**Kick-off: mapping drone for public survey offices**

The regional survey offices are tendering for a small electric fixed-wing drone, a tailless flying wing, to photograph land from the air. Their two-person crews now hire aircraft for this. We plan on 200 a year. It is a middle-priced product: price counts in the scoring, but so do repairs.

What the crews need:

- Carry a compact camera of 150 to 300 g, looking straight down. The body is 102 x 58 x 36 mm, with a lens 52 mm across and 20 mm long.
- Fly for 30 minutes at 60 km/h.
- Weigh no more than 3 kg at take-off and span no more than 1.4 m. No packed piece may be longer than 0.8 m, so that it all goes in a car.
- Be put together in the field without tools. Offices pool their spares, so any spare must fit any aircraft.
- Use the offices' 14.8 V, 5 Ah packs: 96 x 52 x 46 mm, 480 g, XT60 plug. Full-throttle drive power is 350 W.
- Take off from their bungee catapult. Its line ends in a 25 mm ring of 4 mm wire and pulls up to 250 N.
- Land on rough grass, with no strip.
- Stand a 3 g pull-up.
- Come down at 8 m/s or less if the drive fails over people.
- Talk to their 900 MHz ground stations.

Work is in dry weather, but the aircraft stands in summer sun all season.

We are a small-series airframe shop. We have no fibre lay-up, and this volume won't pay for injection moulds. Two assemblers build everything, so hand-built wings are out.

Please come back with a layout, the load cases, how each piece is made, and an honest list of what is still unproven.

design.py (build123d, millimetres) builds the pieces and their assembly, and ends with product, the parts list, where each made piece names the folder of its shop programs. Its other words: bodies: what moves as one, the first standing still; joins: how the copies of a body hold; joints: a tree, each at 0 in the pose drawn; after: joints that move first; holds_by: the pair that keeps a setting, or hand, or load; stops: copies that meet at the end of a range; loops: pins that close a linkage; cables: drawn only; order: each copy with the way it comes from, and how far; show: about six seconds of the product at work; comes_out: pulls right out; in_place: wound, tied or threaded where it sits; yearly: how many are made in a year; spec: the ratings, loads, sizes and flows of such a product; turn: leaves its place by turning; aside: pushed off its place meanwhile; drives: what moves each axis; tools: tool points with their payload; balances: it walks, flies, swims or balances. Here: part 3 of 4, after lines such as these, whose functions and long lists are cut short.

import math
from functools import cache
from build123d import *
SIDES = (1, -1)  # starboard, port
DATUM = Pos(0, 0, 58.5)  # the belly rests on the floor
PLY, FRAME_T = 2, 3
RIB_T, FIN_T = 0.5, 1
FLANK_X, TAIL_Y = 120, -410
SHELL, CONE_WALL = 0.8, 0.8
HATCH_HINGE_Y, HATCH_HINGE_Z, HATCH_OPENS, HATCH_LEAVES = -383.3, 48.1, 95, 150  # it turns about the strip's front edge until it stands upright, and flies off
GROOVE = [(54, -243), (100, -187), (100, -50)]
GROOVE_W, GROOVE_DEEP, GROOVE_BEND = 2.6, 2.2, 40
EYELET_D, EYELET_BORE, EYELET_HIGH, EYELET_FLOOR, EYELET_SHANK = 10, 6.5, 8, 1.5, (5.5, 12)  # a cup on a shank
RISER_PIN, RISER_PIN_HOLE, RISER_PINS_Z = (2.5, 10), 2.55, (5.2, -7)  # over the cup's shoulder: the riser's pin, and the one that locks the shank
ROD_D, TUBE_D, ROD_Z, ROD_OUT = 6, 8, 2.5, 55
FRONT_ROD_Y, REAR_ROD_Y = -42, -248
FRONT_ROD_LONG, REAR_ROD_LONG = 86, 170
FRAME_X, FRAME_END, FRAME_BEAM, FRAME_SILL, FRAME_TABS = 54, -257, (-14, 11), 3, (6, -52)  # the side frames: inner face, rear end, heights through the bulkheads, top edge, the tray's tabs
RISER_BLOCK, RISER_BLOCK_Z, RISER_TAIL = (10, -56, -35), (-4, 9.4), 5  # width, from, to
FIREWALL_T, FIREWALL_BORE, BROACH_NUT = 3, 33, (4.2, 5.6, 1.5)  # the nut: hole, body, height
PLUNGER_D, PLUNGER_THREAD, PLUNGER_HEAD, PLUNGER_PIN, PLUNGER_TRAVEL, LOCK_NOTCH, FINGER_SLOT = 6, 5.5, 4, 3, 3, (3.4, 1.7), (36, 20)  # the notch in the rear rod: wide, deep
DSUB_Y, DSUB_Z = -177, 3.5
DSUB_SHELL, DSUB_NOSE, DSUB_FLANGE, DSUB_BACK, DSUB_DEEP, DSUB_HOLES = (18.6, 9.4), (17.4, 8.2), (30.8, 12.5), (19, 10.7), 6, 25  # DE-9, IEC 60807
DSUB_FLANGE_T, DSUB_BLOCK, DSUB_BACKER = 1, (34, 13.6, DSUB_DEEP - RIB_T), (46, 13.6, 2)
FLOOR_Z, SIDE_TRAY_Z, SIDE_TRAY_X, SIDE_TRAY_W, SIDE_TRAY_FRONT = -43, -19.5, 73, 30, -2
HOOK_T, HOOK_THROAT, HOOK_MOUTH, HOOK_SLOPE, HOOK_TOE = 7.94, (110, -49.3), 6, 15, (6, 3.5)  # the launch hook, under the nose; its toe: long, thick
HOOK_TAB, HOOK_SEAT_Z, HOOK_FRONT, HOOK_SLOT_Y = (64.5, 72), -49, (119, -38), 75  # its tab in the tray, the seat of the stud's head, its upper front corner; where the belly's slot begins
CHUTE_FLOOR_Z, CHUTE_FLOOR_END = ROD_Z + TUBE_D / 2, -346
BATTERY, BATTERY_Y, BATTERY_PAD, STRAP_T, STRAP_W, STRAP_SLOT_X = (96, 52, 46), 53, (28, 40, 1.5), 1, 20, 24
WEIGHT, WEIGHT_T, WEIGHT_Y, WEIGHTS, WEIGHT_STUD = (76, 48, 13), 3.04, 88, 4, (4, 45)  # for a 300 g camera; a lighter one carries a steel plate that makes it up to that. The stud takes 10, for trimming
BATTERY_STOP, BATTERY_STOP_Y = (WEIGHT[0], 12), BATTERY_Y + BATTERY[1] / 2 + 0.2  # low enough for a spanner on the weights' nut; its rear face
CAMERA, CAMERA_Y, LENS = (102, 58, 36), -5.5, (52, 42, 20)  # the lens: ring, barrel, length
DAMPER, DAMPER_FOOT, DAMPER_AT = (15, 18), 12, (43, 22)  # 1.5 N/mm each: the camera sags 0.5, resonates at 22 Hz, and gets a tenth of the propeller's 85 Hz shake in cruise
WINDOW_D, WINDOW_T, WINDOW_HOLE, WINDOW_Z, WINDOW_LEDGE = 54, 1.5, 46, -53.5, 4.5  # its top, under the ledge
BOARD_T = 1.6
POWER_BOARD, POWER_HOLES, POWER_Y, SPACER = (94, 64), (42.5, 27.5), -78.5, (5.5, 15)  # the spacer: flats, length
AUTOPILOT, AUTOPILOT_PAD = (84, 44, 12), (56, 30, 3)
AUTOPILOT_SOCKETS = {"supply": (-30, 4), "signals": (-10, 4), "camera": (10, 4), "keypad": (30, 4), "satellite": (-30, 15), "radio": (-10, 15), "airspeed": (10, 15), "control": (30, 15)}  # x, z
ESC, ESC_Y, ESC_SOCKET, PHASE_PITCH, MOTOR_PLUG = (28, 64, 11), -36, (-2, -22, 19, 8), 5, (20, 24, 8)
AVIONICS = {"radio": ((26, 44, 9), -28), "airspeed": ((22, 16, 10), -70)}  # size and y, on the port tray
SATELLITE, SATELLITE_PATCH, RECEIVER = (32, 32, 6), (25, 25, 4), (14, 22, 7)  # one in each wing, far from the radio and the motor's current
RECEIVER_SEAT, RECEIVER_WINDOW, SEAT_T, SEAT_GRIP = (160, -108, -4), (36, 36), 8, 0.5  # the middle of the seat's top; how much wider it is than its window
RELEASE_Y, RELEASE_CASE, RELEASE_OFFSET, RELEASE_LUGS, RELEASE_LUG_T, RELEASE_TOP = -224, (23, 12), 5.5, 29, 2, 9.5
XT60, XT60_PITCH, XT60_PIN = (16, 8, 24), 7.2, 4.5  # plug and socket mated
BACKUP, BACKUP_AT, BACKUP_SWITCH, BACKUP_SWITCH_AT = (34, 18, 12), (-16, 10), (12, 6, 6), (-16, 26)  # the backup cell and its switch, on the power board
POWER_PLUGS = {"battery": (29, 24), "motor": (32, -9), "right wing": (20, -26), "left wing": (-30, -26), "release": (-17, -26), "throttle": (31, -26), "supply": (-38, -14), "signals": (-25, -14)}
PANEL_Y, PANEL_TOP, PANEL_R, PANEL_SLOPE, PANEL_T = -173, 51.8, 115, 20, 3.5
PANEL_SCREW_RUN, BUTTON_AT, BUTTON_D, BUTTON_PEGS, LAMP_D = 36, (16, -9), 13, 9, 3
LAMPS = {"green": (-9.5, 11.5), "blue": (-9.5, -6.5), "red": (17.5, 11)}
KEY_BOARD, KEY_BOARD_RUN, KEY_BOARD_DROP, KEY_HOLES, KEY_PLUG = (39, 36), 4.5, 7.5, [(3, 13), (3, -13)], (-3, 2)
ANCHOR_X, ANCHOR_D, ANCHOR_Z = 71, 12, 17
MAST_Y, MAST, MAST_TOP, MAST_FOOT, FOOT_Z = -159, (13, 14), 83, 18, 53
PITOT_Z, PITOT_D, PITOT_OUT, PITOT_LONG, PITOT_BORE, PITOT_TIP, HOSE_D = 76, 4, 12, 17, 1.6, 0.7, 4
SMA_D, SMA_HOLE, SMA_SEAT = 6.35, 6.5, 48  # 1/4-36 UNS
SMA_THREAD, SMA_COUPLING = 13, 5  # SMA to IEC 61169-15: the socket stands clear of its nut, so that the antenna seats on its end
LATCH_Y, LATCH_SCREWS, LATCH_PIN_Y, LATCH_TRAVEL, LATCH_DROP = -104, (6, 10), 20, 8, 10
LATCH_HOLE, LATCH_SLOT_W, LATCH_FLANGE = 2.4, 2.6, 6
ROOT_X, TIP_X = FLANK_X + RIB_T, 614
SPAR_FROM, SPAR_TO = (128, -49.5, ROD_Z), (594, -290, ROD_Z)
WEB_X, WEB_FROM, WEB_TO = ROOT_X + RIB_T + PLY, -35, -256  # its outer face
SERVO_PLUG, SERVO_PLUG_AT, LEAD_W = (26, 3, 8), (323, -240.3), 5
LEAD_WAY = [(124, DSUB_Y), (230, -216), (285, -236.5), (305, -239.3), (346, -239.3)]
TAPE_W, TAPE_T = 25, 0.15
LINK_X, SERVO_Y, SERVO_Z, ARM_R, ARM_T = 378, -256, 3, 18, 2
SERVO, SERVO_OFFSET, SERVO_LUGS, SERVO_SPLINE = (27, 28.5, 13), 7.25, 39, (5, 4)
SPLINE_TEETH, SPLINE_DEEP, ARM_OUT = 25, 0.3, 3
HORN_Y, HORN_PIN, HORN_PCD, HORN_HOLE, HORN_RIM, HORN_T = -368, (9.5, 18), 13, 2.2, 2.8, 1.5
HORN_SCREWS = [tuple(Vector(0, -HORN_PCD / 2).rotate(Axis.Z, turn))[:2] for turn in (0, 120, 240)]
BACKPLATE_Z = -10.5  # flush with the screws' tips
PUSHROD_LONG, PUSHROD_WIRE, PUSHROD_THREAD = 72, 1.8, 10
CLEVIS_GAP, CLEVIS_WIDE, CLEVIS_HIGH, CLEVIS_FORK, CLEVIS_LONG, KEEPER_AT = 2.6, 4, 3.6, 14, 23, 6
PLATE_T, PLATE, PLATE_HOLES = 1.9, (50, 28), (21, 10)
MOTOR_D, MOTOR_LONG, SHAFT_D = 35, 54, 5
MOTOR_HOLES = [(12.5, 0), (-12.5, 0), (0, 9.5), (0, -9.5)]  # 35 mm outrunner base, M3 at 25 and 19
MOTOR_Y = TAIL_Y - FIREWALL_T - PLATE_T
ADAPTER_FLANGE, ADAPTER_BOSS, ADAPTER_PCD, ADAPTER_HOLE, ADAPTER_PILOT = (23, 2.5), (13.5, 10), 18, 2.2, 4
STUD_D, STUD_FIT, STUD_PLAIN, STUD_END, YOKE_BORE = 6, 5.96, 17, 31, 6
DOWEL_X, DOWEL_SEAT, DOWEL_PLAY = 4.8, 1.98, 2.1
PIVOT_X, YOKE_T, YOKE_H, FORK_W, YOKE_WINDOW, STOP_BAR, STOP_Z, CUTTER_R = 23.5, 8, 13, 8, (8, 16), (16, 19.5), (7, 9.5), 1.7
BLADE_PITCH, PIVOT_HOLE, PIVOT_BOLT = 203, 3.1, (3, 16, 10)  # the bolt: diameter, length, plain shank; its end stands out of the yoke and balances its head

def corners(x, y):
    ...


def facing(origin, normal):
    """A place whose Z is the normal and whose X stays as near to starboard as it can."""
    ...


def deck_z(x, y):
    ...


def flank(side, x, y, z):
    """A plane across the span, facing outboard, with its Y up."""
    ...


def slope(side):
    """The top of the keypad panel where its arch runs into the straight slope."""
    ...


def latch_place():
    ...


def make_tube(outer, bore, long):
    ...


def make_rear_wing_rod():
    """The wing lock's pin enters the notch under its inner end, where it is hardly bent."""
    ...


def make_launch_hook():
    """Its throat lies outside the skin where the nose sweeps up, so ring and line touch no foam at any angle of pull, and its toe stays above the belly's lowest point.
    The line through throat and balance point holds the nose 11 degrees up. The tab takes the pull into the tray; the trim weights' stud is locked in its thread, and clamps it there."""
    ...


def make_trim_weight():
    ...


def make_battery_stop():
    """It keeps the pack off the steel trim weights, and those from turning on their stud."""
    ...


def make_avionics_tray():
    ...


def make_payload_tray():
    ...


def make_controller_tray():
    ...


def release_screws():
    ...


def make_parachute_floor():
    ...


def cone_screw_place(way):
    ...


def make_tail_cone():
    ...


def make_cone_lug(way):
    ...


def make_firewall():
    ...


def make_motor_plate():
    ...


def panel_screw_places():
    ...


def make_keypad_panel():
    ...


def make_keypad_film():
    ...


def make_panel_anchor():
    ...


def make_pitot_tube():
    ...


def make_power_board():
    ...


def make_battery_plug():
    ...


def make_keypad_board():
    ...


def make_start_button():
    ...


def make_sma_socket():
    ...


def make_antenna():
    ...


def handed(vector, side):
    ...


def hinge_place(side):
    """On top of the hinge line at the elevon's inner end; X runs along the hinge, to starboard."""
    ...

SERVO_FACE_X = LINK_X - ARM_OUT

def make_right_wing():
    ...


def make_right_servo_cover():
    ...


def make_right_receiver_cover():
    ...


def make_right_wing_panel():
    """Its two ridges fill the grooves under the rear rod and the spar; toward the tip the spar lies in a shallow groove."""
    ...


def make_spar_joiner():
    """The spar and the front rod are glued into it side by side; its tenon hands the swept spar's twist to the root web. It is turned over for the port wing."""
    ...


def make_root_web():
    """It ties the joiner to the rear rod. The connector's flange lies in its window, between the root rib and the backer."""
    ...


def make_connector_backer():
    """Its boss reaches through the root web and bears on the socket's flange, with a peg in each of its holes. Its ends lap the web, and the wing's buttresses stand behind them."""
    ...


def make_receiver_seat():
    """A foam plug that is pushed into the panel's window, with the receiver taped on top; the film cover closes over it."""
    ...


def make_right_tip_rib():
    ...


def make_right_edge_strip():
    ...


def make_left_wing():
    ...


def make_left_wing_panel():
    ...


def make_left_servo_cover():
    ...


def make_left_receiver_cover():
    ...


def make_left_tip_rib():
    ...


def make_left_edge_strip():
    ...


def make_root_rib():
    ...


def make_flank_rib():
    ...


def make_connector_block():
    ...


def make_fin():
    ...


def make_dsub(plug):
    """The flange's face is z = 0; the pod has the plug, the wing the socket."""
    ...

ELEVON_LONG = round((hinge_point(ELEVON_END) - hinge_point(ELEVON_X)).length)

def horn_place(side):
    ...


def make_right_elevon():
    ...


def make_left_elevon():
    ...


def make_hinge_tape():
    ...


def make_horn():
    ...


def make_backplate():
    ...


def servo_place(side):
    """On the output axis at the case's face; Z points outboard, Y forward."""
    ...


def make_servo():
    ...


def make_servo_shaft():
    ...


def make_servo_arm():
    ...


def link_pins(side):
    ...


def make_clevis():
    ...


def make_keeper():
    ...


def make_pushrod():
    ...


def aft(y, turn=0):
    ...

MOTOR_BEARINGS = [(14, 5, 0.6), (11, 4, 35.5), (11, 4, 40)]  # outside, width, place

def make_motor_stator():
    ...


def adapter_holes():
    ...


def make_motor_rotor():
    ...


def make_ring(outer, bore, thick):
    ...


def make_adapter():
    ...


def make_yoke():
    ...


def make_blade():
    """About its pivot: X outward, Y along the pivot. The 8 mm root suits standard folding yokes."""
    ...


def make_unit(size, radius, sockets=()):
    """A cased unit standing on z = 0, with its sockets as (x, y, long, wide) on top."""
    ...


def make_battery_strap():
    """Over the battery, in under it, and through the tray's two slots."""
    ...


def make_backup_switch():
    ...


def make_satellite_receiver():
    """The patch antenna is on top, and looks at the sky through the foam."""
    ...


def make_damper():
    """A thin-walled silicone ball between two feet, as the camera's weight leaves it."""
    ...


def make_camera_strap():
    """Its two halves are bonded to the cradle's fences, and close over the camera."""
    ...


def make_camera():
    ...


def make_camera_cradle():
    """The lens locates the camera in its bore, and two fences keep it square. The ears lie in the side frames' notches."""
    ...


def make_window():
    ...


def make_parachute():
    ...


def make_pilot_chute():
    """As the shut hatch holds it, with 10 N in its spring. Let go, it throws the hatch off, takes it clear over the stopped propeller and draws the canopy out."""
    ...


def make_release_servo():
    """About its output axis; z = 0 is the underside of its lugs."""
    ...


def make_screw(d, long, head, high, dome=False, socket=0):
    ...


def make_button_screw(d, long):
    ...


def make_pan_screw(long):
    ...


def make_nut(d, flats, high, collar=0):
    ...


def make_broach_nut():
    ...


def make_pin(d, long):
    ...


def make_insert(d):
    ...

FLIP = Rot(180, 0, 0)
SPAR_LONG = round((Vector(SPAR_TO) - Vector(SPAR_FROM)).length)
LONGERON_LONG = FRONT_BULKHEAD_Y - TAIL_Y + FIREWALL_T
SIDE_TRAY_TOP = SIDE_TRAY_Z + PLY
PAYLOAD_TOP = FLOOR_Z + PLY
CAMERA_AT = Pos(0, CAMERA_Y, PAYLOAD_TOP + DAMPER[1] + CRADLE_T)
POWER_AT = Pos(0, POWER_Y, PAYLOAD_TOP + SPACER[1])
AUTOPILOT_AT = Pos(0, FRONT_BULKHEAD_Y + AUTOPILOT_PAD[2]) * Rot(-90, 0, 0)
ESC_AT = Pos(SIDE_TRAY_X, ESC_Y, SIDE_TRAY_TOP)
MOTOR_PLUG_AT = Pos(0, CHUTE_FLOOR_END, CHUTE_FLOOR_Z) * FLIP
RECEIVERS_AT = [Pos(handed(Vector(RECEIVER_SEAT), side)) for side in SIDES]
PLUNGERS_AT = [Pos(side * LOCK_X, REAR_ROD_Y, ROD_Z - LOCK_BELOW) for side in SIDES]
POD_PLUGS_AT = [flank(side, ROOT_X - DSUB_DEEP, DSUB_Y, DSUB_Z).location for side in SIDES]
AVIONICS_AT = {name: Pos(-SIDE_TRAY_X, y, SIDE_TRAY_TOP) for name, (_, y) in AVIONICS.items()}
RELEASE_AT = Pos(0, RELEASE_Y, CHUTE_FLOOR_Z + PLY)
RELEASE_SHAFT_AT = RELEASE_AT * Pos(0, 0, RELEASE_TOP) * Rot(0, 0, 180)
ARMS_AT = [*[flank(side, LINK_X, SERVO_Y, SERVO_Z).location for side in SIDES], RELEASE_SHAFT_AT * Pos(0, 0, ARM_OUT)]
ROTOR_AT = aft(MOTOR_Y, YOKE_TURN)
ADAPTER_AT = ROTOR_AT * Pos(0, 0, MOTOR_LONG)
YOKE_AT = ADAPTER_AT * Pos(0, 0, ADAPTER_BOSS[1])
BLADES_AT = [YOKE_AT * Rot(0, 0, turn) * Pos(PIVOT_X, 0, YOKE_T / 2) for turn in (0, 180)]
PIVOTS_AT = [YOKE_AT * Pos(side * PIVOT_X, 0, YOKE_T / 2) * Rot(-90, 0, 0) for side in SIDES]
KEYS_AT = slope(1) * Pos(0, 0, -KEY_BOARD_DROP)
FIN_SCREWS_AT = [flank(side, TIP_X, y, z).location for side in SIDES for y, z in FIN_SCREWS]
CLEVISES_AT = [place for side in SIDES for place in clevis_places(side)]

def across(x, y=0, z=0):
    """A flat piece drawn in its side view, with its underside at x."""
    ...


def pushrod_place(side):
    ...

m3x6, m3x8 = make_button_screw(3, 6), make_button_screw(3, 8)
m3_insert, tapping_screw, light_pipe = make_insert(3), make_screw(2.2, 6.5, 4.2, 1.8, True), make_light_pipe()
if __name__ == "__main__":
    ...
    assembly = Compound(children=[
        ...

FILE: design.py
        DATUM * Pos(-SIDE_TRAY_X, SIDE_TRAY_FRONT, SIDE_TRAY_Z) * make_avionics_tray(),  # Avionics tray-1
        DATUM * Pos(0, 0, FLOOR_Z) * make_payload_tray(),  # Payload tray-1
        DATUM * across(-HOOK_T / 2) * make_launch_hook(),  # Launch hook-1
        DATUM * Pos(0, BATTERY_STOP_Y + PLY, PAYLOAD_TOP) * Rot(90, 0, 0) * make_battery_stop(),  # Battery stop-1
        *[DATUM * Pos(0, WEIGHT_Y, PAYLOAD_TOP + k * WEIGHT_T) * make_trim_weight() for k in range(WEIGHTS)],  # Trim weight
        DATUM * Pos(0, WEIGHT_Y, HOOK_SEAT_Z) * FLIP * make_button_screw(*WEIGHT_STUD),  # Weight stud-1
        DATUM * Pos(0, WEIGHT_Y, PAYLOAD_TOP + WEIGHTS * WEIGHT_T) * make_nut(4, 7, 3.2, 5),  # Weight nut-1
        DATUM * Pos(SIDE_TRAY_X, SIDE_TRAY_FRONT, SIDE_TRAY_Z) * make_controller_tray(),  # Controller tray-1
        DATUM * Pos(0, 0, CHUTE_FLOOR_Z) * make_parachute_floor(),  # Parachute floor-1
        DATUM * aft(TAIL_Y) * make_firewall(),  # Firewall-1
        DATUM * make_cone_lug(1),  # Upper cone lug-1
        DATUM * make_cone_lug(-1),  # Lower cone lug-1
        *[DATUM * cone_screw_place(way) * Pos(0, 0, -CONE_WALL - 0.3) * make_insert(2.5) for way in SIDES],  # Cone insert
        DATUM * make_tail_cone(),  # Tail cone-1
        *[DATUM * cone_screw_place(way) * make_button_screw(2.5, 5) for way in SIDES],  # Cone screw
        DATUM * aft(TAIL_Y - FIREWALL_T) * make_motor_plate(),  # Motor plate-1
        *[DATUM * aft(MOTOR_Y) * Pos(x, y) * m3x8 for x, y in corners(*PLATE_HOLES)],  # Plate screw
        *[DATUM * aft(TAIL_Y) * Pos(x, y) * FLIP * make_broach_nut() for x, y in corners(*PLATE_HOLES)],  # Plate nut
        *[DATUM * aft(TAIL_Y - FIREWALL_T) * Pos(x, y) * FLIP * m3x6 for x, y in MOTOR_HOLES],  # Motor screw
        DATUM * aft(MOTOR_Y) * make_motor_stator(),  # Motor stator-1
        DATUM * ROTOR_AT * make_motor_rotor(),  # Motor rotor-1
        *[DATUM * aft(MOTOR_Y - at) * make_ring(d, SHAFT_D + 0.04, wide) for d, wide, at in MOTOR_BEARINGS[:1]],  # Motor base bearing
        *[DATUM * aft(MOTOR_Y - at) * make_ring(d, SHAFT_D + 0.04, wide) for d, wide, at in MOTOR_BEARINGS[1:]],  # Motor bell bearing
        DATUM * ADAPTER_AT * make_adapter(),  # Adapter-1
        *[DATUM * ADAPTER_AT * Pos(x, y, ADAPTER_FLANGE[1]) * make_screw(2, 6, 3.8, 2, socket=1.5) for x, y in adapter_holes()],  # Adapter screw
        DATUM * ADAPTER_AT * Pos(DOWEL_X, 0, ADAPTER_BOSS[1] - 6) * make_pin(2, 10),  # Drive dowel-1
        DATUM * YOKE_AT * make_yoke(),  # Yoke-1
        DATUM * YOKE_AT * Pos(0, 0, YOKE_T) * make_ring(12, 6.4, 1.6),  # Propeller washer-1
        DATUM * YOKE_AT * Pos(0, 0, YOKE_T + 1.6) * make_nut(6, 10, 5.2, 7),  # Propeller nut-1
        *[DATUM * place * make_blade() for place in BLADES_AT],  # Blade
        *[DATUM * place * Pos(0, 0, YOKE_H / 2) * make_button_screw(*PIVOT_BOLT[:2]) for place in PIVOTS_AT],  # Pivot screw
        DATUM * make_keypad_panel(),  # Keypad panel-1
        DATUM * make_keypad_film(),  # Keypad film-1

        *[DATUM * Pos(side * ANCHOR_X, PANEL_Y, ANCHOR_Z) * Rot(0, 0, 90 - 90 * side) * make_panel_anchor() for side in SIDES],  # Panel anchor
        *[DATUM * place * Pos(0, 0, -PANEL_T - 0.1) * m3_insert for place in panel_screw_places()],  # Panel insert
        *[DATUM * place * m3x8 for place in panel_screw_places()],  # Panel screw
        DATUM * KEYS_AT * Pos(KEY_BOARD_RUN, 0, -BOARD_T) * make_keypad_board(),  # Keypad board-1
        *[DATUM * KEYS_AT * Pos(u, v, -BOARD_T) * FLIP * tapping_screw for u, v in KEY_HOLES],  # Keypad board screw
        DATUM * KEYS_AT * Pos(*BUTTON_AT) * make_start_button(),  # Start button-1
        DATUM * slope(1) * Pos(*LAMPS["green"]) * light_pipe,  # Green light pipe-1
        DATUM * slope(1) * Pos(*LAMPS["blue"]) * light_pipe,  # Blue light pipe-1
        DATUM * slope(1) * Pos(*LAMPS["red"]) * light_pipe,  # Red light pipe-1
        DATUM * Pos(0, MAST_Y + MAST[1] / 2 + PITOT_OUT - PITOT_LONG, PITOT_Z) * Rot(-90, 0, 0) * make_pitot_tube(),  # Pitot tube-1
        DATUM * Pos(0, PANEL_Y, SMA_SEAT) * make_sma_socket(),  # Antenna socket-1
        DATUM * Pos(0, PANEL_Y, FOOT_Z) * make_nut(SMA_D, 8, 1.6),  # Antenna nut-1
        DATUM * Pos(0, PANEL_Y, SMA_SEAT + SMA_THREAD - SMA_COUPLING) * make_antenna(),  # Antenna-1
        DATUM * POWER_AT * make_power_board(),  # Power board-1
        *[DATUM * Pos(x, POWER_Y + y, PAYLOAD_TOP) * make_nut(3, *SPACER) for x, y in corners(*POWER_HOLES)],  # Spacer
        *[DATUM * Pos(x, POWER_Y + y, FLOOR_Z) * FLIP * m3x8 for x, y in corners(*POWER_HOLES)],  # Spacer screw
        *[DATUM * POWER_AT * Pos(x, y, BOARD_T) * m3x8 for x, y in corners(*POWER_HOLES)],  # Power board screw
        DATUM * AUTOPILOT_AT * Pos(0, 0, -AUTOPILOT_PAD[2]) * make_unit(AUTOPILOT_PAD, 1),  # Autopilot pad-1
        DATUM * AUTOPILOT_AT * make_unit(AUTOPILOT, 4, [(x, -z, 12, 5) for x, z in AUTOPILOT_SOCKETS.values()]),  # Autopilot-1
        *[DATUM * place * make_receiver_seat() for place in RECEIVERS_AT],  # Receiver seat
        DATUM * RECEIVERS_AT[1] * make_satellite_receiver(),  # Satellite receiver-1
        DATUM * AVIONICS_AT["radio"] * make_unit(AVIONICS["radio"][0], 2),  # Radio-1
        DATUM * RECEIVERS_AT[0] * make_unit(RECEIVER, 1),  # Control receiver-1
        DATUM * AVIONICS_AT["airspeed"] * make_unit(AVIONICS["airspeed"][0], 1),  # Airspeed sensor-1
        DATUM * ESC_AT * make_unit(ESC, 3, [ESC_SOCKET]),  # Speed controller-1
        DATUM * MOTOR_PLUG_AT * make_unit(MOTOR_PLUG, 2),  # Motor plug-1
        DATUM * RELEASE_AT * make_release_servo(),  # Release servo-1
        DATUM * RELEASE_SHAFT_AT * make_servo_shaft(),  # Release shaft-1
        *[DATUM * RELEASE_AT * Pos(x, y, RELEASE_LUG_T) * make_pan_screw(6) for x, y in release_screws()],  # Release screw
        *[DATUM * RELEASE_AT * Pos(x, y, -PLY) * FLIP * make_nut(2, 4, 1.6) for x, y in release_screws()],  # Release nut
        DATUM * Pos(0, 0, CHUTE_FLOOR_Z + PLY) * make_parachute(),  # Parachute-1
        DATUM * make_pilot_chute(),  # Pilot chute-1
        DATUM * Pos(0, BATTERY_Y, PAYLOAD_TOP) * make_unit(BATTERY_PAD, 1),  # Battery pad-1
        DATUM * Pos(0, BATTERY_Y, PAYLOAD_TOP + BATTERY_PAD[2]) * make_unit(BATTERY, 5),  # Battery-1
        DATUM * Pos(0, BATTERY_Y, PAYLOAD_TOP) * make_battery_strap(),  # Battery strap-1
        DATUM * POWER_AT * Pos(*POWER_PLUGS["battery"], BOARD_T) * make_battery_plug(),  # Battery plug-1
        DATUM * POWER_AT * Pos(*BACKUP_AT, BOARD_T) * make_unit(BACKUP, 2),  # Backup cell-1
        DATUM * POWER_AT * Pos(*BACKUP_SWITCH_AT, BOARD_T) * make_backup_switch(),  # Backup switch-1
        *[DATUM * Pos(x, CAMERA_Y + y, PAYLOAD_TOP) * make_damper() for x, y in corners(*DAMPER_AT)],  # Damper
        DATUM * CAMERA_AT * make_camera_cradle(),  # Camera cradle-1
        DATUM * CAMERA_AT * make_camera(),  # Camera-1
        DATUM * CAMERA_AT * make_camera_strap(),  # Camera strap-1
        DATUM * Pos(0, CAMERA_Y, WINDOW_Z - WINDOW_T) * make_window(),  # Lens window-1
        *[DATUM * across(x) * make_flank_rib() for x in (FLANK_X, -ROOT_X)],  # Flank rib
        *[DATUM * across(x) * make_root_rib() for x in (ROOT_X, -ROOT_X - RIB_T)],  # Root rib
        *[DATUM * across(x) * make_root_web() for x in (WEB_X - PLY, -WEB_X)],  # Root web
        *[DATUM * Pos(0, 0, ROD_Z) * Rot(0, 90 - 90 * side, 0) * make_spar_joiner() for side in SIDES],  # Spar joiner
        *[DATUM * place * make_connector_block() for place in POD_PLUGS_AT],  # Connector block
        *[DATUM * place * make_dsub(plug=True) for place in POD_PLUGS_AT],  # Pod connector
        *[DATUM * place * Pos(side * DSUB_HOLES / 2, 0, -DSUB_FLANGE_T) * FLIP * make_screw(2.9, 6, 5.5, 2.4, True) for place in POD_PLUGS_AT for side in SIDES],  # Connector screw
        *[DATUM * flank(-side, -ROOT_X - RIB_T, DSUB_Y, DSUB_Z).location * make_dsub(plug=False) for side in SIDES],  # Wing connector
        *[DATUM * flank(-side, -WEB_X, DSUB_Y, DSUB_Z).location * make_connector_backer() for side in SIDES],  # Connector backer
        DATUM * make_right_wing(),  # Right wing-1
        DATUM * make_left_wing(),  # Left wing-1
        DATUM * make_right_wing_panel(),  # Right wing panel-1
        DATUM * make_left_wing_panel(),  # Left wing panel-1
        DATUM * make_right_servo_cover(),  # Right servo cover-1
        DATUM * make_left_servo_cover(),  # Left servo cover-1
        DATUM * make_right_receiver_cover(),  # Right receiver cover-1
        DATUM * make_left_receiver_cover(),  # Left receiver cover-1
        DATUM * make_right_edge_strip(),  # Right edge strip-1
        DATUM * make_left_edge_strip(),  # Left edge strip-1
        DATUM * make_right_tip_rib(),  # Right tip rib-1
        DATUM * make_left_tip_rib(),  # Left tip rib-1
        *[DATUM * flank(side, ROOT_X - ROD_OUT, FRONT_ROD_Y, ROD_Z).location * make_tube(ROD_D, 0, FRONT_ROD_LONG) for side in SIDES],  # Front wing rod
        *[DATUM * flank(side, ROOT_X - ROD_OUT, REAR_ROD_Y, ROD_Z).location * make_rear_wing_rod() for side in SIDES],  # Rear wing rod
        *[DATUM * facing(handed(Vector(SPAR_FROM), side), handed(Vector(SPAR_TO) - Vector(SPAR_FROM), side)) * make_tube(ROD_D, 4.5, SPAR_LONG) for side in SIDES],  # Spar
        *[DATUM * across(x) * make_fin() for x in (TIP_X, -TIP_X - FIN_T)],  # Fin
        *[DATUM * place * m3_insert for place in FIN_SCREWS_AT],  # Fin insert
        *[DATUM * place * Pos(0, 0, FIN_T) * make_button_screw(3, 5) for place in FIN_SCREWS_AT],  # Fin screw
        DATUM * hinge_place(1) * make_right_elevon(),  # Right elevon-1
        DATUM * hinge_place(-1) * make_left_elevon(),  # Left elevon-1
        *[DATUM * place * make_hinge_tape() for place in (hinge_place(1), hinge_place(-1) * Pos(0, 0, TAPE_T) * Rot(0, 180, 0))],  # Hinge tape
        *[DATUM * horn_place(side) * make_horn() for side in SIDES],  # Horn
        *[DATUM * horn_place(side) * make_backplate() for side in SIDES],  # Backplate
        *[DATUM * horn_place(side) * Pos(x, y, HORN_T) * make_pan_screw(12) for side in SIDES for x, y in HORN_SCREWS],  # Horn screw
        *[DATUM * servo_place(side) * make_servo() for side in SIDES],  # Servo
        *[DATUM * Pos(side * SERVO_PLUG_AT[0], SERVO_PLUG_AT[1], SERVO_Z - SERVO_PLUG[2] / 2) * make_unit(SERVO_PLUG, 0.5) for side in SIDES],  # Servo plug
        *[DATUM * place * Pos(0, 0, -ARM_OUT) * make_servo_shaft() for place in ARMS_AT[:2]],  # Servo shaft
        *[DATUM * place * make_servo_arm() for place in ARMS_AT],  # Servo arm
        *[DATUM * place * Pos(0, 0, ARM_T / 2) * make_screw(2, 5, 7, 1.6, True) for place in ARMS_AT],  # Arm screw
        *[DATUM * pushrod_place(side) * make_pushrod() for side in SIDES],  # Pushrod
        *[DATUM * place * make_clevis() for place in CLEVISES_AT],  # Clevis
        *[DATUM * place * Rot(0, 90, 0) * Pos(0, 0, -2) * make_pin(1.5, 4) for place in CLEVISES_AT],  # Clevis pin
        *[DATUM * place * Pos(0, 0, KEEPER_AT) * make_keeper() for place in CLEVISES_AT],  # Keeper
    ])


def world(point):
    return list((DATUM * (point if isinstance(point, Location) else Pos(point))).position)


def along(place, axis="z_dir"):
    return list(getattr(Plane(place), axis))


def copies(name, *numbers):
    return [f"{name}-{k}" for k in numbers]


def made(folder, material, finish, **more):
    return {"folder": folder, "material": material, "finish": finish, **more}


def bought(name, finish, grams, material="ABS", **more):
    return {"bought": name, "finish": finish, "grams": grams, "material": material, **more}


def thread(male, d, pitch, start, end):
    return {"male": male, "d": d, "pitch": pitch, "from": list(start), "to": list(end)}


def put(*names, way=None, travel=40):
    return {"put": list(names), **({"from": list(way), "travel": travel} if way else {})}


def glued(host, *names):
    return [[name, host, "glue"] for name in names]


UP, DOWN, FORE, AFT, RIGHT = (0, 0, 1), (0, 0, -1), (0, 1, 0), (0, -1, 0), (1, 0, 0)
FOAM, CARBON, BLACK = "#3a3937 matt foam", "#2e2d2c gloss plastic", "black plastic"
MOTOR = "brushless outrunner motor 35 x 54, 650 rpm/V, 14.8 V, 24 A, 33 A peak"
WING_SERVO = "digital metal-gear servo 28.5 x 13 x 31, 5 V, 0.41 N m"
RELEASE_SERVO = "micro servo 23 x 12 x 27, 5 V, 0.18 N m"
SIGNAL_LEAD = "grey plastic"
HATCH_LATCH = "spring canopy latch, 2 mm bolt"
PLUNGER = "miniature indexing plunger M6, 3 mm pin, spring-loaded"
WINGS = [(1, "Right", "right", 1), (-1, "Left", "left", 2)]  # side, names, copy number


def lead(d, finish, *points, body="frame"):
    """A cable led smoothly through points about the datum."""
    path = [Vector(point) for point in points]
    ways = [(b - p).normalized() * (p - a).length + (p - a).normalized() * (b - p).length for a, p, b in zip(path, path[1:], path[2:])]
    ways = [path[1] - path[0], *ways, path[-1] - path[-2]]
    return {"d": d, "finish": finish, "through": [[body, world(p), list(way.normalized())] for p, way in zip(path, ways)]}


def ribbon(finishes, across, *points):
    """Three cores side by side, which twist as little as their way allows."""
    path, offset, offsets = [Vector(point) for point in points], Vector(across), []
    for a, b in zip([path[0], *path], [*path[1:], path[-1]]):
        way = (b - a).normalized()
        offset = (offset - way * offset.dot(way)).normalized()
        offsets.append(offset)
    return [lead(1.2, finish, *[p + o * 1.25 * k for p, o in zip(path, offsets)]) for k, finish in enumerate(finishes, -1)]


def servo_lead(across, *points):
    """Ground, supply and pulse."""
    return ribbon(("brown plastic", "red plastic", "orange plastic"), across, *points)


def from_board(plug, rise=8):
    """Straight up out of a plug on the power board."""
    return [(POWER_AT * Pos(*POWER_PLUGS[plug], BOARD_T + z)).position for z in (0, rise)]


def into_autopilot(socket):
    x, z = AUTOPILOT_SOCKETS[socket]
    face = AUTOPILOT_AT.position.Y + AUTOPILOT[2]
    return [(x, face + out, z) for out in (2, -2.5)]


def from_tray(unit, across):
    """Aft out of a unit on the port tray."""
    (_, long, _), y = AVIONICS[unit]
    return [(across - SIDE_TRAY_X, y - long / 2 - out, SIDE_TRAY_TOP + 5) for out in (0, 1)]


def power_leads(side, finish):
    """The plus (side 1) or minus lead from the battery to the power board, and from there to the speed controller."""
    s, pin, z = 2 * side, side * XT60_PITCH / 2, SIDE_TRAY_TOP + ESC[2] / 2
    inlet, outlet = [(POWER_AT * Pos(*POWER_PLUGS[plug], BOARD_T + up)).position for plug, up in (("battery", XT60[2]), ("motor", 4))]
    return [
        lead(3.5, finish, (BATTERY[0] / 2, 37, s - 10), (49.5, 37, s - 10), (61, 25, s - 5), (60, -2, s + 8), (56, -26, s + 17), (43 - pin, -43 - s, s + 22), (inlet.X - pin, inlet.Y, inlet.Z + 6),
             (inlet.X - pin, inlet.Y, inlet.Z + 1), (inlet.X - pin, inlet.Y, inlet.Z)),
        lead(3.5, finish, (outlet.X, outlet.Y + pin, outlet.Z), (FRAME_X + 4, outlet.Y + pin, outlet.Z), (SIDE_TRAY_X - 3 - pin, outlet.Y + 5 + pin, z - 2), (SIDE_TRAY_X + 2 - pin, ESC_Y - ESC[1] / 2 - 1, z),
             (SIDE_TRAY_X + 2 - pin, ESC_Y - ESC[1] / 2, z))]


def phase_leads(k):
    """From the socket on the speed controller, under the starboard side frame to the motor plug; and the motor's own lead from there."""
    s, socket, plug = PHASE_PITCH * k, (ESC_AT * Pos(*ESC_SOCKET[:2], ESC[2])).position, CHUTE_FLOOR_Z - MOTOR_PLUG[2] / 2
    x, y, z = socket.X + s, socket.Y, socket.Z
    return [
        lead(3, "black silicone", (x, y, z - 2.5), (x, y, z - 1.5), (x, y - 10.5, z + 9), (x, -100, 1), (x, -127, -3), (66 + s, -152 - s / 2, -18), (44 + s / 2, -180 - s, -23), (18 + s, -210, -23), (s, -270, -12),
             (s, -326, plug), (s, CHUTE_FLOOR_END + MOTOR_PLUG[1] / 2, plug)),
        lead(3, "black silicone", (s, CHUTE_FLOOR_END - MOTOR_PLUG[1] / 2, plug), (s, -364, plug), (s, TAIL_Y + 10, -3.5), (s, TAIL_Y - 1, -3.5), (s * 0.8, MOTOR_Y - 6, 1))]


def wing_leads(side, _, name, k):
    """The servo's lead and the receiver's, in the pod and in the wing."""
    pins = lambda x, y, z: (side * x, DSUB_Y + y, DSUB_Z + z)
    inner, outer = ROOT_X - DSUB_DEEP - 8, ROOT_X + RIB_T + 8
    unit, (_, long, high) = ("control", RECEIVER) if side > 0 else ("satellite", SATELLITE)
    x, y, z = RECEIVER_SEAT
    plug = SERVO_PLUG_AT[0]
    level = lambda *points: [(side * u, v, SERVO_Z) for u, v in points]
    return [
        *servo_lead(RIGHT, *from_board(f"{name} wing"), (side * 40, -106, -9), (side * 56, -104, -11), (side * 76, -109, -8), (side * 84, -127, -2), (side * 87, -162, 2), pins(inner - 7, -2.8, 1.4), pins(inner, -2.8, 1.4)),
        *servo_lead(FORE, pins(outer, -2.8, 1.4), *level((140, -183), *LEAD_WAY[1:-1], (plug - SERVO_PLUG[0] / 2, LEAD_WAY[-1][1]))),
        *servo_lead(UP, *level((plug + SERVO_PLUG[0] / 2, LEAD_WAY[-1][1]), (SERVO_FACE_X - SERVO[0], LEAD_WAY[-1][1]))),
        lead(2, SIGNAL_LEAD, pins(inner, 2.8, 0), pins(inner - 4, 2.8, 0), (side * 91, -158, 7), (side * 81, -127, 8), (side * 70, -106, 11), (side * 50, -96, 15), (side * 35, -100, 15), *into_autopilot(unit)),
        lead(2, SIGNAL_LEAD, pins(outer, 2.8, 0), pins(outer + 4, 2.8, 0), (side * 152, -168, 3), (side * x, -146, 0), (side * x, y - long / 2 - 3, z + high / 2), (side * x, y - long / 2, z + high / 2))]


def riser(side):
    """Braided polyethylene line, 1.5 kN, from the parachute along its groove. Its spliced eye goes round the pin in the eyelet."""
    (x, y), pin, round_it = GROOVE[-1], RISER_BLOCK_Z[1] + RISER_PINS_Z[0], RISER_PIN[0] / 2 + 0.7
    way = FilletPolyline(*[(side * u, v) for u, v in GROOVE], radius=GROOVE_BEND).wire()
    run = [way.position_at(f) for f in (0.02, 0.06, 0.1, 0.2, 0.28, 0.33, 0.38, 0.45, 0.6, 0.8, 0.93)]
    rim = [(side * x, y - d / 2, RISER_BLOCK_Z[1] + EYELET_HIGH + 0.7) for d in (EYELET_D, EYELET_BORE)]
    return lead(1.2, "black cord", (side * 36, -252, 31), (side * 39, -250.5, 31.5), (side * 47, -249, 33), *[(p.X, p.Y, deck_z(abs(p.X), p.Y) - GROOVE_DEEP + 0.72) for p in run],
                *rim, *[(side * x, y - round_it * math.cos(a), pin - round_it * math.sin(a)) for a in map(math.radians, range(0, 226, 45))], *rim[::-1])


def wing_receiver(side):
    return "Control receiver-1" if side > 0 else "Satellite receiver-1"


def wing_joins(side, name, _, k):
    wing = f"{name} wing-1"
    return [
        *glued(wing, f"{name} wing panel-1", f"{name} edge strip-1", f"{name} tip rib-1", f"Root rib-{k}", f"Root web-{k}", f"Spar joiner-{k}", f"Rear wing rod-{k}", f"Spar-{k}", f"Hinge tape-{k}"),
        *glued(wing, f"Servo-{k}", f"Servo plug-{k}"), *glued(f"Receiver seat-{k}", wing_receiver(side)),  # on mounting tape that peels off
        [f"Receiver seat-{k}", f"{name} wing panel-1", "press"],
        *glued(f"Spar joiner-{k}", f"Spar-{k}", f"Front wing rod-{k}", f"Root web-{k}"), *glued(f"Root web-{k}", f"Front wing rod-{k}", f"Rear wing rod-{k}", f"Root rib-{k}", f"Connector backer-{k}"),
        *glued(f"{name} wing panel-1", f"Root web-{k}", f"{name} servo cover-1", f"{name} receiver cover-1"), *glued(f"Root rib-{k}", f"Wing connector-{k}"),
        *glued(f"Flank rib-{k}", "Front socket tube-1", "Rear socket tube-1", f"Connector block-{k}"),
        *glued(f"Riser block-{k}", "Front socket tube-1", "Front bulkhead-1", f"Riser eyelet-{k}"), *glued(f"Riser eyelet-{k}", *copies("Riser pin", 2 * k - 1, 2 * k)),
        *glued(f"Side frame-{k}", "Front socket tube-1", "Rear socket tube-1", "Front bulkhead-1", "Rear bulkhead-1", "Payload tray-1", "Parachute floor-1"),
        *glued("Pod-1", f"Flank rib-{k}", f"Wing lock-{k}", f"Riser eyelet-{k}", f"Panel anchor-{k}"), [f"Hinge tape-{k}", f"{name} elevon-1", "glue"],
        [f"Panel insert-{k}", f"Panel anchor-{k}", "press"], *[[f"Fin insert-{n}", f"{name} tip rib-1", "press"] for n in (2 * k - 1, 2 * k)],  # knurled, and melted in
        *[[f"{piece}-{n}", f"Clevis-{n}", "press"] for piece in ("Clevis pin", "Keeper") for n in (2 * k - 1, 2 * k)]]  # the pin is riveted in one leaf, and springs into the other


def wing_joints(side, _, name, k):
    return [
        {"name": f"{name} servo", "type": "hinge", "on": "frame", "moves": f"{name} servo", "at": world(servo_place(side)), "axis": [1, 0, 0], "range": [-33, 27]},  # the autopilot's limits: 31 degrees of elevon each way
        {"name": f"{name} rod", "type": "ball", "on": f"{name} servo", "moves": f"{name} rod", "at": world(link_pins(side)[0]), "axis": [1, 0, 0],
         "range": {"tilt": [-2, 2], "lean": [-2, 2], "turn": [-45, 45]}},
        {"name": f"{name} elevon", "type": "hinge", "on": "frame", "moves": f"{name} elevon", "at": world(hinge_place(side) * Pos(side * ELEVON_LONG / 2, 0, 0)),
         "axis": along(hinge_place(side), "x_dir"), "range": [-32, 34], "flexes": f"Hinge tape-{k}"},
        {"name": f"{name} lock", "type": "slide", "on": "frame", "moves": f"{name} lock pin", "at": world(PLUNGERS_AT[k - 1]), "axis": list(DOWN), "range": [0, PLUNGER_TRAVEL],
         "holds_by": [f"Plunger-{k}", f"Plunger pin-{k}"]}]


def horn_screws(k):
    return copies("Horn screw", *range(len(HORN_SCREWS) * (k - 1) + 1, len(HORN_SCREWS) * k + 1))


def wing_steps(side, name, group, k):
    out, inward, pair = (side, 0, 0), (-side, 0, 0), (2 * k - 1, 2 * k)
    top, rod = along(horn_place(side)), along(pushrod_place(side))
    under, ahead = [-v for v in top], [-v for v in rod]
    return [
        {"group": f"{group} servo", "steps": [put(f"Servo-{k}", f"Servo shaft-{k}"), put(f"Servo arm-{k}", way=out), put(f"Arm screw-{k}", way=out)]},
        {"group": f"{group} spars", "steps": [
            put(f"Root rib-{k}"), put(f"Wing connector-{k}", way=out), put(f"Root web-{k}", way=out), put(f"Connector backer-{k}", way=out), put(f"Spar joiner-{k}", way=out), put(f"Front wing rod-{k}", way=inward),
            put(f"Rear wing rod-{k}", way=out, travel=70), put(f"Spar-{k}", way=tuple(handed(Vector(SPAR_TO) - Vector(SPAR_FROM), side).normalized()), travel=60)]},
        {"group": f"{group} receiver", "steps": [put(f"Receiver seat-{k}"), put(wing_receiver(side), way=UP)]},
        {"group": f"{group} elevon", "steps": [put(f"{name} elevon-1"), put(f"Horn-{k}", way=top), put(f"Backplate-{k}", way=under), put(*horn_screws(k), way=top)]},
        {"group": f"{group} rod", "steps": [put(f"Pushrod-{k}"), put(f"Clevis-{pair[0]}", way=ahead), put(f"Clevis-{pair[1]}", way=rod), put(f"Keeper-{pair[0]}", way=ahead), put(f"Keeper-{pair[1]}", way=rod)]},
        {"group": f"{group} wing", "steps": [
            put(f"{name} wing-1"), put(f"@{group} spars", way=DOWN, travel=50), put(f"Servo plug-{k}", way=DOWN),  # the wing's leads are soldered on the bench, and laid in the open wing
            put(f"{name} wing panel-1", way=DOWN), put(f"@{group} servo", way=DOWN, travel=50), put(f"@{group} receiver", way=DOWN),
            put(f"{name} servo cover-1", f"{name} receiver cover-1", way=DOWN), put(f"{name} edge strip-1", way=FORE),
            put(f"{name} tip rib-1", way=out), put(*copies("Fin insert", *pair), way=out), put(f"@{group} elevon", way=AFT, travel=60), put(f"Hinge tape-{k}", way=top),
            put(f"@{group} rod", way=top), *[put(f"Clevis pin-{n}", way=along(CLEVISES_AT[n - 1], "x_dir"), travel=8) for n in pair],
            put(f"Fin-{k}", way=out), put(*copies("Fin screw", *pair), way=out)]},
        put(f"@{group} wing", way=out, travel=80), put(f"Plunger-{k}", f"Plunger pin-{k}", way=DOWN)]  # the plunger stays in the pod from then on: its knob is pulled to free the wing


def over_stud(name, plates):
    """Through the front hatch, forward under its lip, and down the stud onto that many trim weights."""
    return {"put": [name], "path": [[0, 0, HOOK_SEAT_Z + WEIGHT_STUD[1] + 0.2 - PAYLOAD_TOP - plates * WEIGHT_T], [0, -25, 0], [0, 0, 60]]}


FOUR = (1, 2, 3, 4)
KEYS_UP = along(slope(1))
KEYS_DOWN = [-v for v in KEYS_UP]
PIVOT_UP = along(PIVOTS_AT[0])

product = {
    "name": "Mapping flying wing",
    "yearly": 200,
    "pieces": {
        # The foam is expanded polypropylene; the shop's grade is denser, so pod and wings are hollow
        "Pod": made("pod", "foam", FOAM),
        "Belly": made("belly", "foam", FOAM),
        "Right wing": made("right_wing", "foam", FOAM),
        "Left wing": made("left_wing", "foam", FOAM),
        "Right wing panel": made("right_wing_panel", "foam", FOAM),
        "Left wing panel": made("left_wing_panel", "foam", FOAM),
        "Receiver seat": made("receiver_seat", "foam", FOAM),
        "Front hatch": made("front_hatch", "PC", CARBON),
        "Rear hatch": made("rear_hatch", "PC", CARBON),
        "Hinge strip": made("hinge_strip", "PC", CARBON),
        "Tail cone": made("tail_cone", "PC", CARBON),
        "Hatch tongue": made("hatch_tongue", "ASA", BLACK),
        "Hatch catch": made("hatch_catch", "ASA", BLACK),
        "Hatch hinge": made("hatch_hinge", "ASA", BLACK),
        "Riser block": made("riser_block", "ASA", BLACK),
        "Spar joiner": made("spar_joiner", "ASA", BLACK),
        "Connector block": made("connector_block", "ASA", BLACK),
        "Connector backer": made("connector_backer", "ASA", BLACK),
        "Upper cone lug": made("upper_cone_lug", "ASA", BLACK),
        "Lower cone lug": made("lower_cone_lug", "ASA", BLACK),
        "Right tip rib": made("right_tip_rib", "ASA", "#3a3937 plastic"),
        "Left tip rib": made("left_tip_rib", "ASA", "#3a3937 plastic"),
        "Keypad panel": made("keypad_panel", "ASA", BLACK),
        "Panel anchor": made("panel_anchor", "ASA", BLACK),
        "Camera cradle": made("camera_cradle", "ASA", BLACK),
        "Keypad film": made("keypad_film", "PET", "#ffd800 plastic"),
        "Lens window": made("lens_window", "acrylic", "clear"),
        "Front bulkhead": made("front_bulkhead", "plywood", "plywood"),
        "Rear bulkhead": made("rear_bulkhead", "plywood", "plywood"),
        "Side frame": made("side_frame", "plywood", "plywood"),
        "Root web": made("root_web", "plywood", "plywood"),
        "Avionics tray": made("avionics_tray", "plywood", "plywood"),
        "Payload tray": made("payload_tray", "plywood", "plywood"),
        "Battery stop": made("battery_stop", "plywood", "plywood"),
        "Controller tray": made("controller_tray", "plywood", "plywood"),
        "Parachute floor": made("parachute_floor", "plywood", "plywood"),
        "Firewall": made("firewall", "phenolic laminate", CARBON),
        "Root rib": made("root_rib", "phenolic laminate", CARBON),
        "Flank rib": made("flank_rib", "phenolic laminate", CARBON),
        "Fin": made("fin", "phenolic laminate", "#454345 gloss plastic"),
        "Right elevon": made("right_elevon", "cedar", "#2e2d2c paint"),
        "Left elevon": made("left_elevon", "cedar", "#2e2d2c paint"),
        "Motor plate": made("motor_plate", "aluminium 6061-T6", "aluminium"),
        "Launch hook": made("launch_hook", "aluminium 6061-T6", "aluminium", threads=[thread(False, WEIGHT_STUD[0], 0.7, (WEIGHT_Y, HOOK_SEAT_Z, HOOK_T / 2), (WEIGHT_Y, FLOOR_Z, HOOK_T / 2))]),
        "Trim weight": made("trim_weight", "mild steel S235", "zinc steel"),
        "Adapter": made("adapter", "aluminium 7075-T6", "aluminium", threads=[thread(True, STUD_D, 1, (0, 0, STUD_PLAIN), (0, 0, STUD_END))]),
        "Yoke": made("yoke", "aluminium 7075-T6", "aluminium",
                     threads=[thread(False, PIVOT_BOLT[0], 0.5, (side * PIVOT_X, -FORK_W / 2, YOKE_T / 2), (side * PIVOT_X, -YOKE_H / 2, YOKE_T / 2)) for side in SIDES]),
        "Wing lock": made("wing_lock", "aluminium 6061-T6", "aluminium"),
        "Riser eyelet": made("riser_eyelet", "aluminium 6061-T6", "aluminium"),
        "Pitot tube": made("pitot_tube", "aluminium 6061-T6", "aluminium"),
        "Pushrod": made("pushrod", "stainless steel 304", "stainless steel",
                        threads=[thread(True, 2, 0.4, (0, 0, z), (0, 0, z + PUSHROD_THREAD)) for z in (0, PUSHROD_LONG - PUSHROD_THREAD)]),
        "Power board": made("power_board", "FR4", "green"),
        "Keypad board": made("keypad_board", "FR4", "green"),
        "Motor stator": bought(MOTOR, "#8c2a1c paint", 100, "steel", threads=[thread(False, 3, 0.5, (x, y, 0), (x, y, 6)) for x, y in MOTOR_HOLES]),
        "Motor rotor": bought(MOTOR, "#e8861c paint", 83, "steel", threads=[thread(False, 2, 0.4, (x, y, MOTOR_LONG), (x, y, MOTOR_LONG - 5)) for x, y in adapter_holes()]),
        "Motor base bearing": bought(MOTOR, "steel", 3.5, "steel"),
        "Motor bell bearing": bought(MOTOR, "steel", 1.7, "steel"),
        "Blade": bought("folding propeller blade 11 x 8, 8 mm root, fibre-filled nylon", "#48484a plastic", 8, "PA6-GF30"),
        "Servo": bought(WING_SERVO, BLACK, 24.8),
        "Servo shaft": bought(WING_SERVO, "brass", 1.2, "brass", threads=[thread(False, 2, 0.4, (0, 0, SERVO_SPLINE[1]), (0, 0, -2))]),
        "Servo plug": bought("servo plug and socket, 3 way, keyed", BLACK, 0.8),  # the two are drawn as one
        "Servo arm": bought("aluminium servo arm 18 mm, 25 splines", "#2a8fd0 paint", 0.8, "aluminium"),
        "Arm screw": bought("servo arm screw M2x5, flanged", "steel", 0.3, "steel", threads=[thread(True, 2, 0.4, (0, 0, 0), (0, 0, -5))]),
        "Horn": bought("nylon post control horn 23 mm, three screws", BLACK, 0.9, "PA6"),
        "Backplate": bought("backplate for nylon control horn", BLACK, 0.9, "PA6", threads=[thread(False, 2, 0.4, (x, y, -5), (x, y, BACKPLATE_Z)) for x, y in HORN_SCREWS]),  # sold flat, and sanded to the elevon's taper
        "Clevis": bought("steel clevis M2", "zinc steel", 0.9, "steel", threads=[thread(False, 2, 0.4, (0, 0, CLEVIS_LONG), (0, 0, CLEVIS_FORK - 2))]),
        "Keeper": bought("silicone tube 4 x 6.5, cut to 4.5", "#b9d3e0 silicone", 0.1, "silicone"),
        "Hinge tape": bought("glass-filament tape 25 mm", "#a9a8a4 plastic", 1.2, "PET", flexible=True),
        "Right servo cover": bought("self-adhesive film, cut to 87 x 53", "#3a3937 plastic", 1, "PET", flexible=True),

        "Left servo cover": bought("self-adhesive film, cut to 87 x 53, port", "#3a3937 plastic", 1, "PET", flexible=True),
        "Right receiver cover": bought("self-adhesive film, cut to 48 x 48", "#3a3937 plastic", 0.5, "PET", flexible=True),
        "Left receiver cover": bought("self-adhesive film, cut to 48 x 48, port", "#3a3937 plastic", 0.5, "PET", flexible=True),
        "Right edge strip": bought("woven carbon tape, wrapped round the leading edge", "#454345 gloss plastic", 6, "fabric", flexible=True),
        "Left edge strip": bought("woven carbon tape, wrapped round the leading edge, port", "#454345 gloss plastic", 6, "fabric", flexible=True),
        "Front wing rod": bought(f"carbon fibre rod 6 x {FRONT_ROD_LONG}", CARBON, 3.7, "carbon fibre"),
        "Rear wing rod": bought(f"carbon fibre rod 6 x {REAR_ROD_LONG}, notched", CARBON, 7.3, "carbon fibre"),  # sold plain, and filed in a jig
        "Spar": bought(f"carbon fibre tube 6 x 4.5 x {SPAR_LONG}", CARBON, 10, "carbon fibre"),
        "Longeron": bought(f"carbon fibre tube 6 x 4.5 x {LONGERON_LONG}", CARBON, 5.5, "carbon fibre"),
        "Front socket tube": bought("carbon fibre tube 8 x 6.1 x 241", CARBON, 7.8, "carbon fibre"),
        # The rear tube is sold plain, and drilled 3.3 through a bush screwed into each wing lock, which spares its M6 thread
        "Rear socket tube": bought("carbon fibre tube 8 x 6.1 x 241, cross-drilled", CARBON, 7.8, "carbon fibre"),
        "Plunger": bought(PLUNGER, "stainless steel", 1.9, "steel", threads=[thread(True, PLUNGER_D, 1, (0, 0, 0), (0, 0, PLUNGER_THREAD))]),
        "Plunger pin": bought(PLUNGER, "stainless steel", 1.2, "steel"),
        "Pod connector": bought("D-sub DE-9 plug, solder cups", "nickel", 5, "steel"),
        "Wing connector": bought("D-sub DE-9 socket, solder cups", "nickel", 5, "steel"),
        "Latch": bought(HATCH_LATCH, BLACK, 3, "PA6", threads=[thread(False, 2, 0.4, (x, y, 0), (x, y, -LATCH_FLANGE)) for x, y in corners(*LATCH_SCREWS)]),
        "Latch bolt": bought(HATCH_LATCH, "steel", 1.5, "steel"),
        "Release servo": bought(RELEASE_SERVO, BLACK, 8.5),
        "Release shaft": bought(RELEASE_SERVO, "brass", 1.2, "brass", threads=[thread(False, 2, 0.4, (0, 0, SERVO_SPLINE[1]), (0, 0, -2))]),
        "Parachute": bought("ultralight parachute 1.2 m, packed", "orange fabric", 66, "fabric"),
        "Pilot chute": bought("spring-loaded pilot chute 0.3 m with 1 m bridle, packed", "orange fabric", 14, "fabric"),
        "Battery": bought("lithium polymer battery 4S 14.8 V 5 Ah with protection board and thermistor", "#2850a0 plastic", 480),
        "Battery pad": bought("self-adhesive hook and loop pads, a mated pair", "black fabric", 0.8, "fabric"),
        "Battery strap": bought("hook-and-loop strap 20 mm", "black fabric", 3, "fabric", flexible=True),
        "Battery plug": bought("XT60 plug and socket, 60 A", "yellow plastic", 7, "PA6"),  # the socket on the battery's leads pulls off upward; the two are drawn as one
        "Backup cell": bought("lithium polymer battery 2S 7.4 V 0.2 Ah, with plug", "#2850a0 plastic", 13),
        "Backup switch": bought("slide switch 12 x 6 for boards, 3 A", BLACK, 1),
        "Speed controller": bought("brushless speed controller 45 A, 4S, with brake and motor socket", "#202020 plastic", 45),
        "Motor plug": bought("MR60 three-pole plug and socket, 60 A", "yellow plastic", 6.5, "PA6"),  # the half on the motor's leads pulls off aft; the two are drawn as one
        "Autopilot": bought("autopilot 84 x 44 x 12 with inertial sensors and barometer, 5 V", "#303030 plastic", 33),
        "Autopilot pad": bought("self-adhesive foam pad 3 mm", "grey foam", 1, "foam"),
        "Satellite receiver": bought("GNSS receiver with compass and patch antenna, 5 V", "#d8d0c0 plastic", 14),
        "Radio": bought("telemetry radio 900 MHz, 5 V", "#707070 plastic", 12),
        "Control receiver": bought("radio control receiver, 5 V", BLACK, 3),
        "Airspeed sensor": bought("differential pressure airspeed sensor, 5 V", BLACK, 4),
        "Camera": bought("compact camera 20 MP, with its own cell", "#202020 plastic", 300),
        "Camera strap": bought("hook-and-loop strap 20 mm, in two halves that overlap by 30", "black fabric", 1.8, "fabric", flexible=True),
        "Damper": bought("self-adhesive hollow ball damper 15 x 18, silicone 30 Shore A, 1.5 N/mm", "#3070c0 silicone", 1, "silicone"),
        "Antenna": bought("whip antenna 900 MHz, SMA", BLACK, 10, threads=[thread(False, SMA_D, 0.706, (0, 0, 0), (0, 0, SMA_COUPLING))]),
        "Antenna socket": bought(f"SMA bulkhead socket, {SMA_THREAD} mm thread", "gold", 3.4, "brass", threads=[thread(True, SMA_D, 0.706, (0, 0, 0), (0, 0, SMA_THREAD))]),
        "Antenna nut": bought("SMA panel nut 1/4-36", "gold", 0.3, "brass", threads=[thread(False, SMA_D, 0.706, (0, 0, 0), (0, 0, 1.6))]),
        "Start button": bought("tactile switch 12 x 12 with round cap", "#58b868 plastic", 1.2),
        "Green light pipe": bought("light pipe 3 x 6, green", "#3c9c5c plastic", 0.1, "PC"),
        "Blue light pipe": bought("light pipe 3 x 6, blue", "#4058b0 plastic", 0.1, "PC"),
        "Red light pipe": bought("light pipe 3 x 6, red", "#d03028 plastic", 0.1, "PC"),
        "Spacer": bought("nylon spacer M3 x 15, tapped through", BLACK, 0.4, "PA6", threads=[thread(False, 3, 0.5, (0, 0, 0), (0, 0, SPACER[1]))]),
        "Latch screw": {"bought": "ISO7045 M2x6", "finish": "blackened steel"},
        "Horn screw": {"bought": "ISO7045 M2x12"},
        "Riser pin": {"bought": "ISO2338 2.5x10", "finish": "stainless steel"},
        "Connector screw": {"bought": "TAPPING 2.9x6"},
        "Weight stud": {"bought": "ISO7380 M4x45"},
        "Weight nut": {"bought": "ISO10511 M4"},
        "Cone screw": {"bought": "ISO7380 M2.5x5", "finish": "zinc steel"},
        "Cone insert": {"bought": "INSERT M2.5x4"},
        "Plate screw": {"bought": "ISO7380 M3x8"},
        "Plate nut": bought("knurled broaching nut M3 for laminates", "zinc steel", 0.3, "steel", threads=[thread(False, 3, 0.5, (0, 0, -BROACH_NUT[2]), (0, 0, BROACH_NUT[2]))]),
        "Release screw": {"bought": "ISO7045 M2x6"},
        "Release nut": {"bought": "ISO4032 M2"},
        "Motor screw": {"bought": "ISO7380 M3x6"},
        "Adapter screw": {"bought": "ISO4762 M2x6"},
        "Drive dowel": {"bought": "ISO2338 2x10"},
        "Propeller washer": {"bought": "ISO7089 M6"},
        "Propeller nut": {"bought": "ISO7040 M6"},
        "Pivot screw": bought("folding propeller pivot bolt M3x16, plain for 10, class 10.9", "zinc steel", 1.1, "steel",
                              threads=[thread(True, PIVOT_BOLT[0], 0.5, (0, 0, -PIVOT_BOLT[2]), (0, 0, -PIVOT_BOLT[1]))]),
        "Panel insert": {"bought": "INSERT M3x4"},
        "Panel screw": {"bought": "ISO7380 M3x8", "finish": "zinc steel"},
        "Keypad board screw": {"bought": "TAPPING 2.2x6.5"},
        "Spacer screw": {"bought": "ISO7380 M3x8"},
        "Power board screw": {"bought": "ISO7380 M3x8"},
        "Fin insert": {"bought": "INSERT M3x4"},
        "Fin screw": {"bought": "ISO7380 M3x5", "finish": "zinc steel"},
        "Clevis pin": {"bought": "ISO2338 1.5x4"},
    },
    "bodies": {
        "frame": ["Pod-1"],  # with the wings and the front hatch, which come off only on the ground
        "propeller": ["Motor rotor-1", "Adapter-1", *copies("Adapter screw", *FOUR), "Drive dowel-1", "Yoke-1", "Propeller washer-1", "Propeller nut-1", *copies("Pivot screw", 1, 2)],
        **{f"{name} blade": [f"Blade-{k}"] for _, _, name, k in WINGS},
        **{f"{name} servo": [f"Servo shaft-{k}", f"Servo arm-{k}", f"Arm screw-{k}"] for _, _, name, k in WINGS},
        **{f"{name} rod": [f"Pushrod-{k}", *[c for piece in ("Clevis", "Clevis pin", "Keeper") for c in copies(piece, 2 * k - 1, 2 * k)]] for _, _, name, k in WINGS},
        **{f"{name} elevon": [f"{piece} elevon-1", f"Horn-{k}", f"Backplate-{k}", *horn_screws(k)] for _, piece, name, k in WINGS},
        **{f"{name} lock pin": [f"Plunger pin-{k}"] for _, _, name, k in WINGS},
        "latch bolt": ["Latch bolt-1"],
        "release arm": ["Release shaft-1", "Servo arm-3", "Arm screw-3"],
        "parachute hatch": ["Rear hatch-1", "Hatch catch-1", "Hatch hinge-1"],
    },
    # Screws in the motor, its plate, the adapter, the yoke and the servo arms, the weight stud in the launch hook, the plungers' bodies, and the pushrods in their clevises, go in with thread locker, which no join names
    "joins": [
        *glued("Pod-1", "Belly-1", "Front socket tube-1", "Rear socket tube-1", "Firewall-1", "Front bulkhead-1", "Rear bulkhead-1", "Parachute floor-1", "Hinge strip-1"),
        *[join for k in (1, 2) for join in glued(f"Longeron-{k}", "Firewall-1", "Front bulkhead-1", "Rear bulkhead-1")],
        *[join for k in (1, 2) for join in glued(f"Wing lock-{k}", "Rear socket tube-1")],
        *glued("Parachute floor-1", "Rear bulkhead-1", *copies("Release nut", 1, 2), "Motor plug-1"), *glued("Firewall-1", "Upper cone lug-1", "Lower cone lug-1"),
        *glued("Front bulkhead-1", "Autopilot pad-1"),
        *glued("Belly-1", "Payload tray-1", "Avionics tray-1", "Controller tray-1"),
        *glued("Payload tray-1", "Launch hook-1", "Battery stop-1", "Battery pad-1", *copies("Damper", *FOUR)), *glued("Camera cradle-1", "Camera strap-1", *copies("Damper", *FOUR)),
        *glued("Avionics tray-1", "Radio-1", "Airspeed sensor-1"), *glued("Belly-1", "Lens window-1"),  # on mounting tape that peels off
        *glued("Autopilot pad-1", "Autopilot-1"), *glued("Controller tray-1", "Speed controller-1"), *glued("Power board-1", "Backup cell-1"),  # likewise
        *glued("Battery pad-1", "Battery-1"),  # the pad's two halves part when the battery is changed
        *glued("Keypad panel-1", "Keypad film-1", "Pitot tube-1", "Green light pipe-1", "Blue light pipe-1", "Red light pipe-1"),
        *glued("Front hatch-1", "Hatch tongue-1"), *glued("Rear hatch-1", "Hatch catch-1", "Hatch hinge-1"),
        ["Start button-1", "Keypad board-1", "solder"], ["Battery plug-1", "Power board-1", "solder"], ["Backup switch-1", "Power board-1", "solder"], ["Drive dowel-1", "Adapter-1", "press"],
        *[[nut, "Firewall-1", "press"] for nut in copies("Plate nut", *FOUR)],  # the knurl, which cuts 0.2 a side into the laminate, is drawn plain
        ["Cone insert-1", "Upper cone lug-1", "press"], ["Cone insert-2", "Lower cone lug-1", "press"],  # knurled, and melted in
        ["Battery strap-1", "Battery-1", "tie"], ["Battery strap-1", "Payload tray-1", "tie"],
        ["Parachute-1", "Parachute floor-1", "rests"], ["Pilot chute-1", "Parachute-1", "rests"],
        *[join for wing in WINGS for join in wing_joins(*wing)],
    ],
    "joints": [
        {"name": "propeller", "type": "hinge", "on": "frame", "moves": "propeller", "at": world(ROTOR_AT * Pos(0, 0, 38)), "axis": [0, 1, 0]},
        *[{"name": f"{name} blade", "type": "hinge", "on": "propeller", "moves": f"{name} blade", "at": world(place), "axis": [-v for v in along(place, "y_dir")], "range": [0, 90], "holds_by": "load"}
          for (_, _, name, _), place in zip(WINGS, BLADES_AT)],
        *[joint for wing in WINGS for joint in wing_joints(*wing)],
        {"name": "latch", "type": "slide", "on": "frame", "moves": "latch bolt", "at": world(latch_place() * Pos(0, 0, -LATCH_DROP)), "axis": along(latch_place(), "y_dir"),
         "range": [0, LATCH_TRAVEL], "holds_by": ["Latch-1", "Latch bolt-1"]},
        {"name": "release", "type": "hinge", "on": "frame", "moves": "release arm", "at": world(RELEASE_AT * Pos(0, 0, 7)), "axis": [0, 0, 1], "range": [0, 90]},
        {"name": "parachute hatch", "type": "turn-slide", "on": "frame", "moves": "parachute hatch", "at": world((0, HATCH_HINGE_Y, HATCH_HINGE_Z)), "about": list(RIGHT), "axis": list(UP),
         "range": {"turn": [0, HATCH_OPENS], "slide": [0, HATCH_LEAVES]}, "after": {"release": 90, "parachute hatch.turn": HATCH_OPENS}, "comes_out": True, "holds_by": "load"},
    ],
    "stops": [
        *[{"joint": f"{name} blade", "at": at, "between": [f"Blade-{k}", "Yoke-1"]} for _, _, name, k in WINGS for at in (0, 90)],
        *[{"joint": "latch", "at": at, "between": ["Latch bolt-1", "Latch-1"]} for at in (0, LATCH_TRAVEL)],
        *[{"joint": f"{name} lock", "at": at, "between": [f"Plunger pin-{k}", f"Plunger-{k}"]} for _, _, name, k in WINGS for at in (0, PLUNGER_TRAVEL)],
    ],
    "loops": [{"between": [f"{name} rod", f"{name} elevon"], "type": "ball", "at": world(link_pins(side)[1]), "axis": [1, 0, 0]} for side, _, name, _ in WINGS],
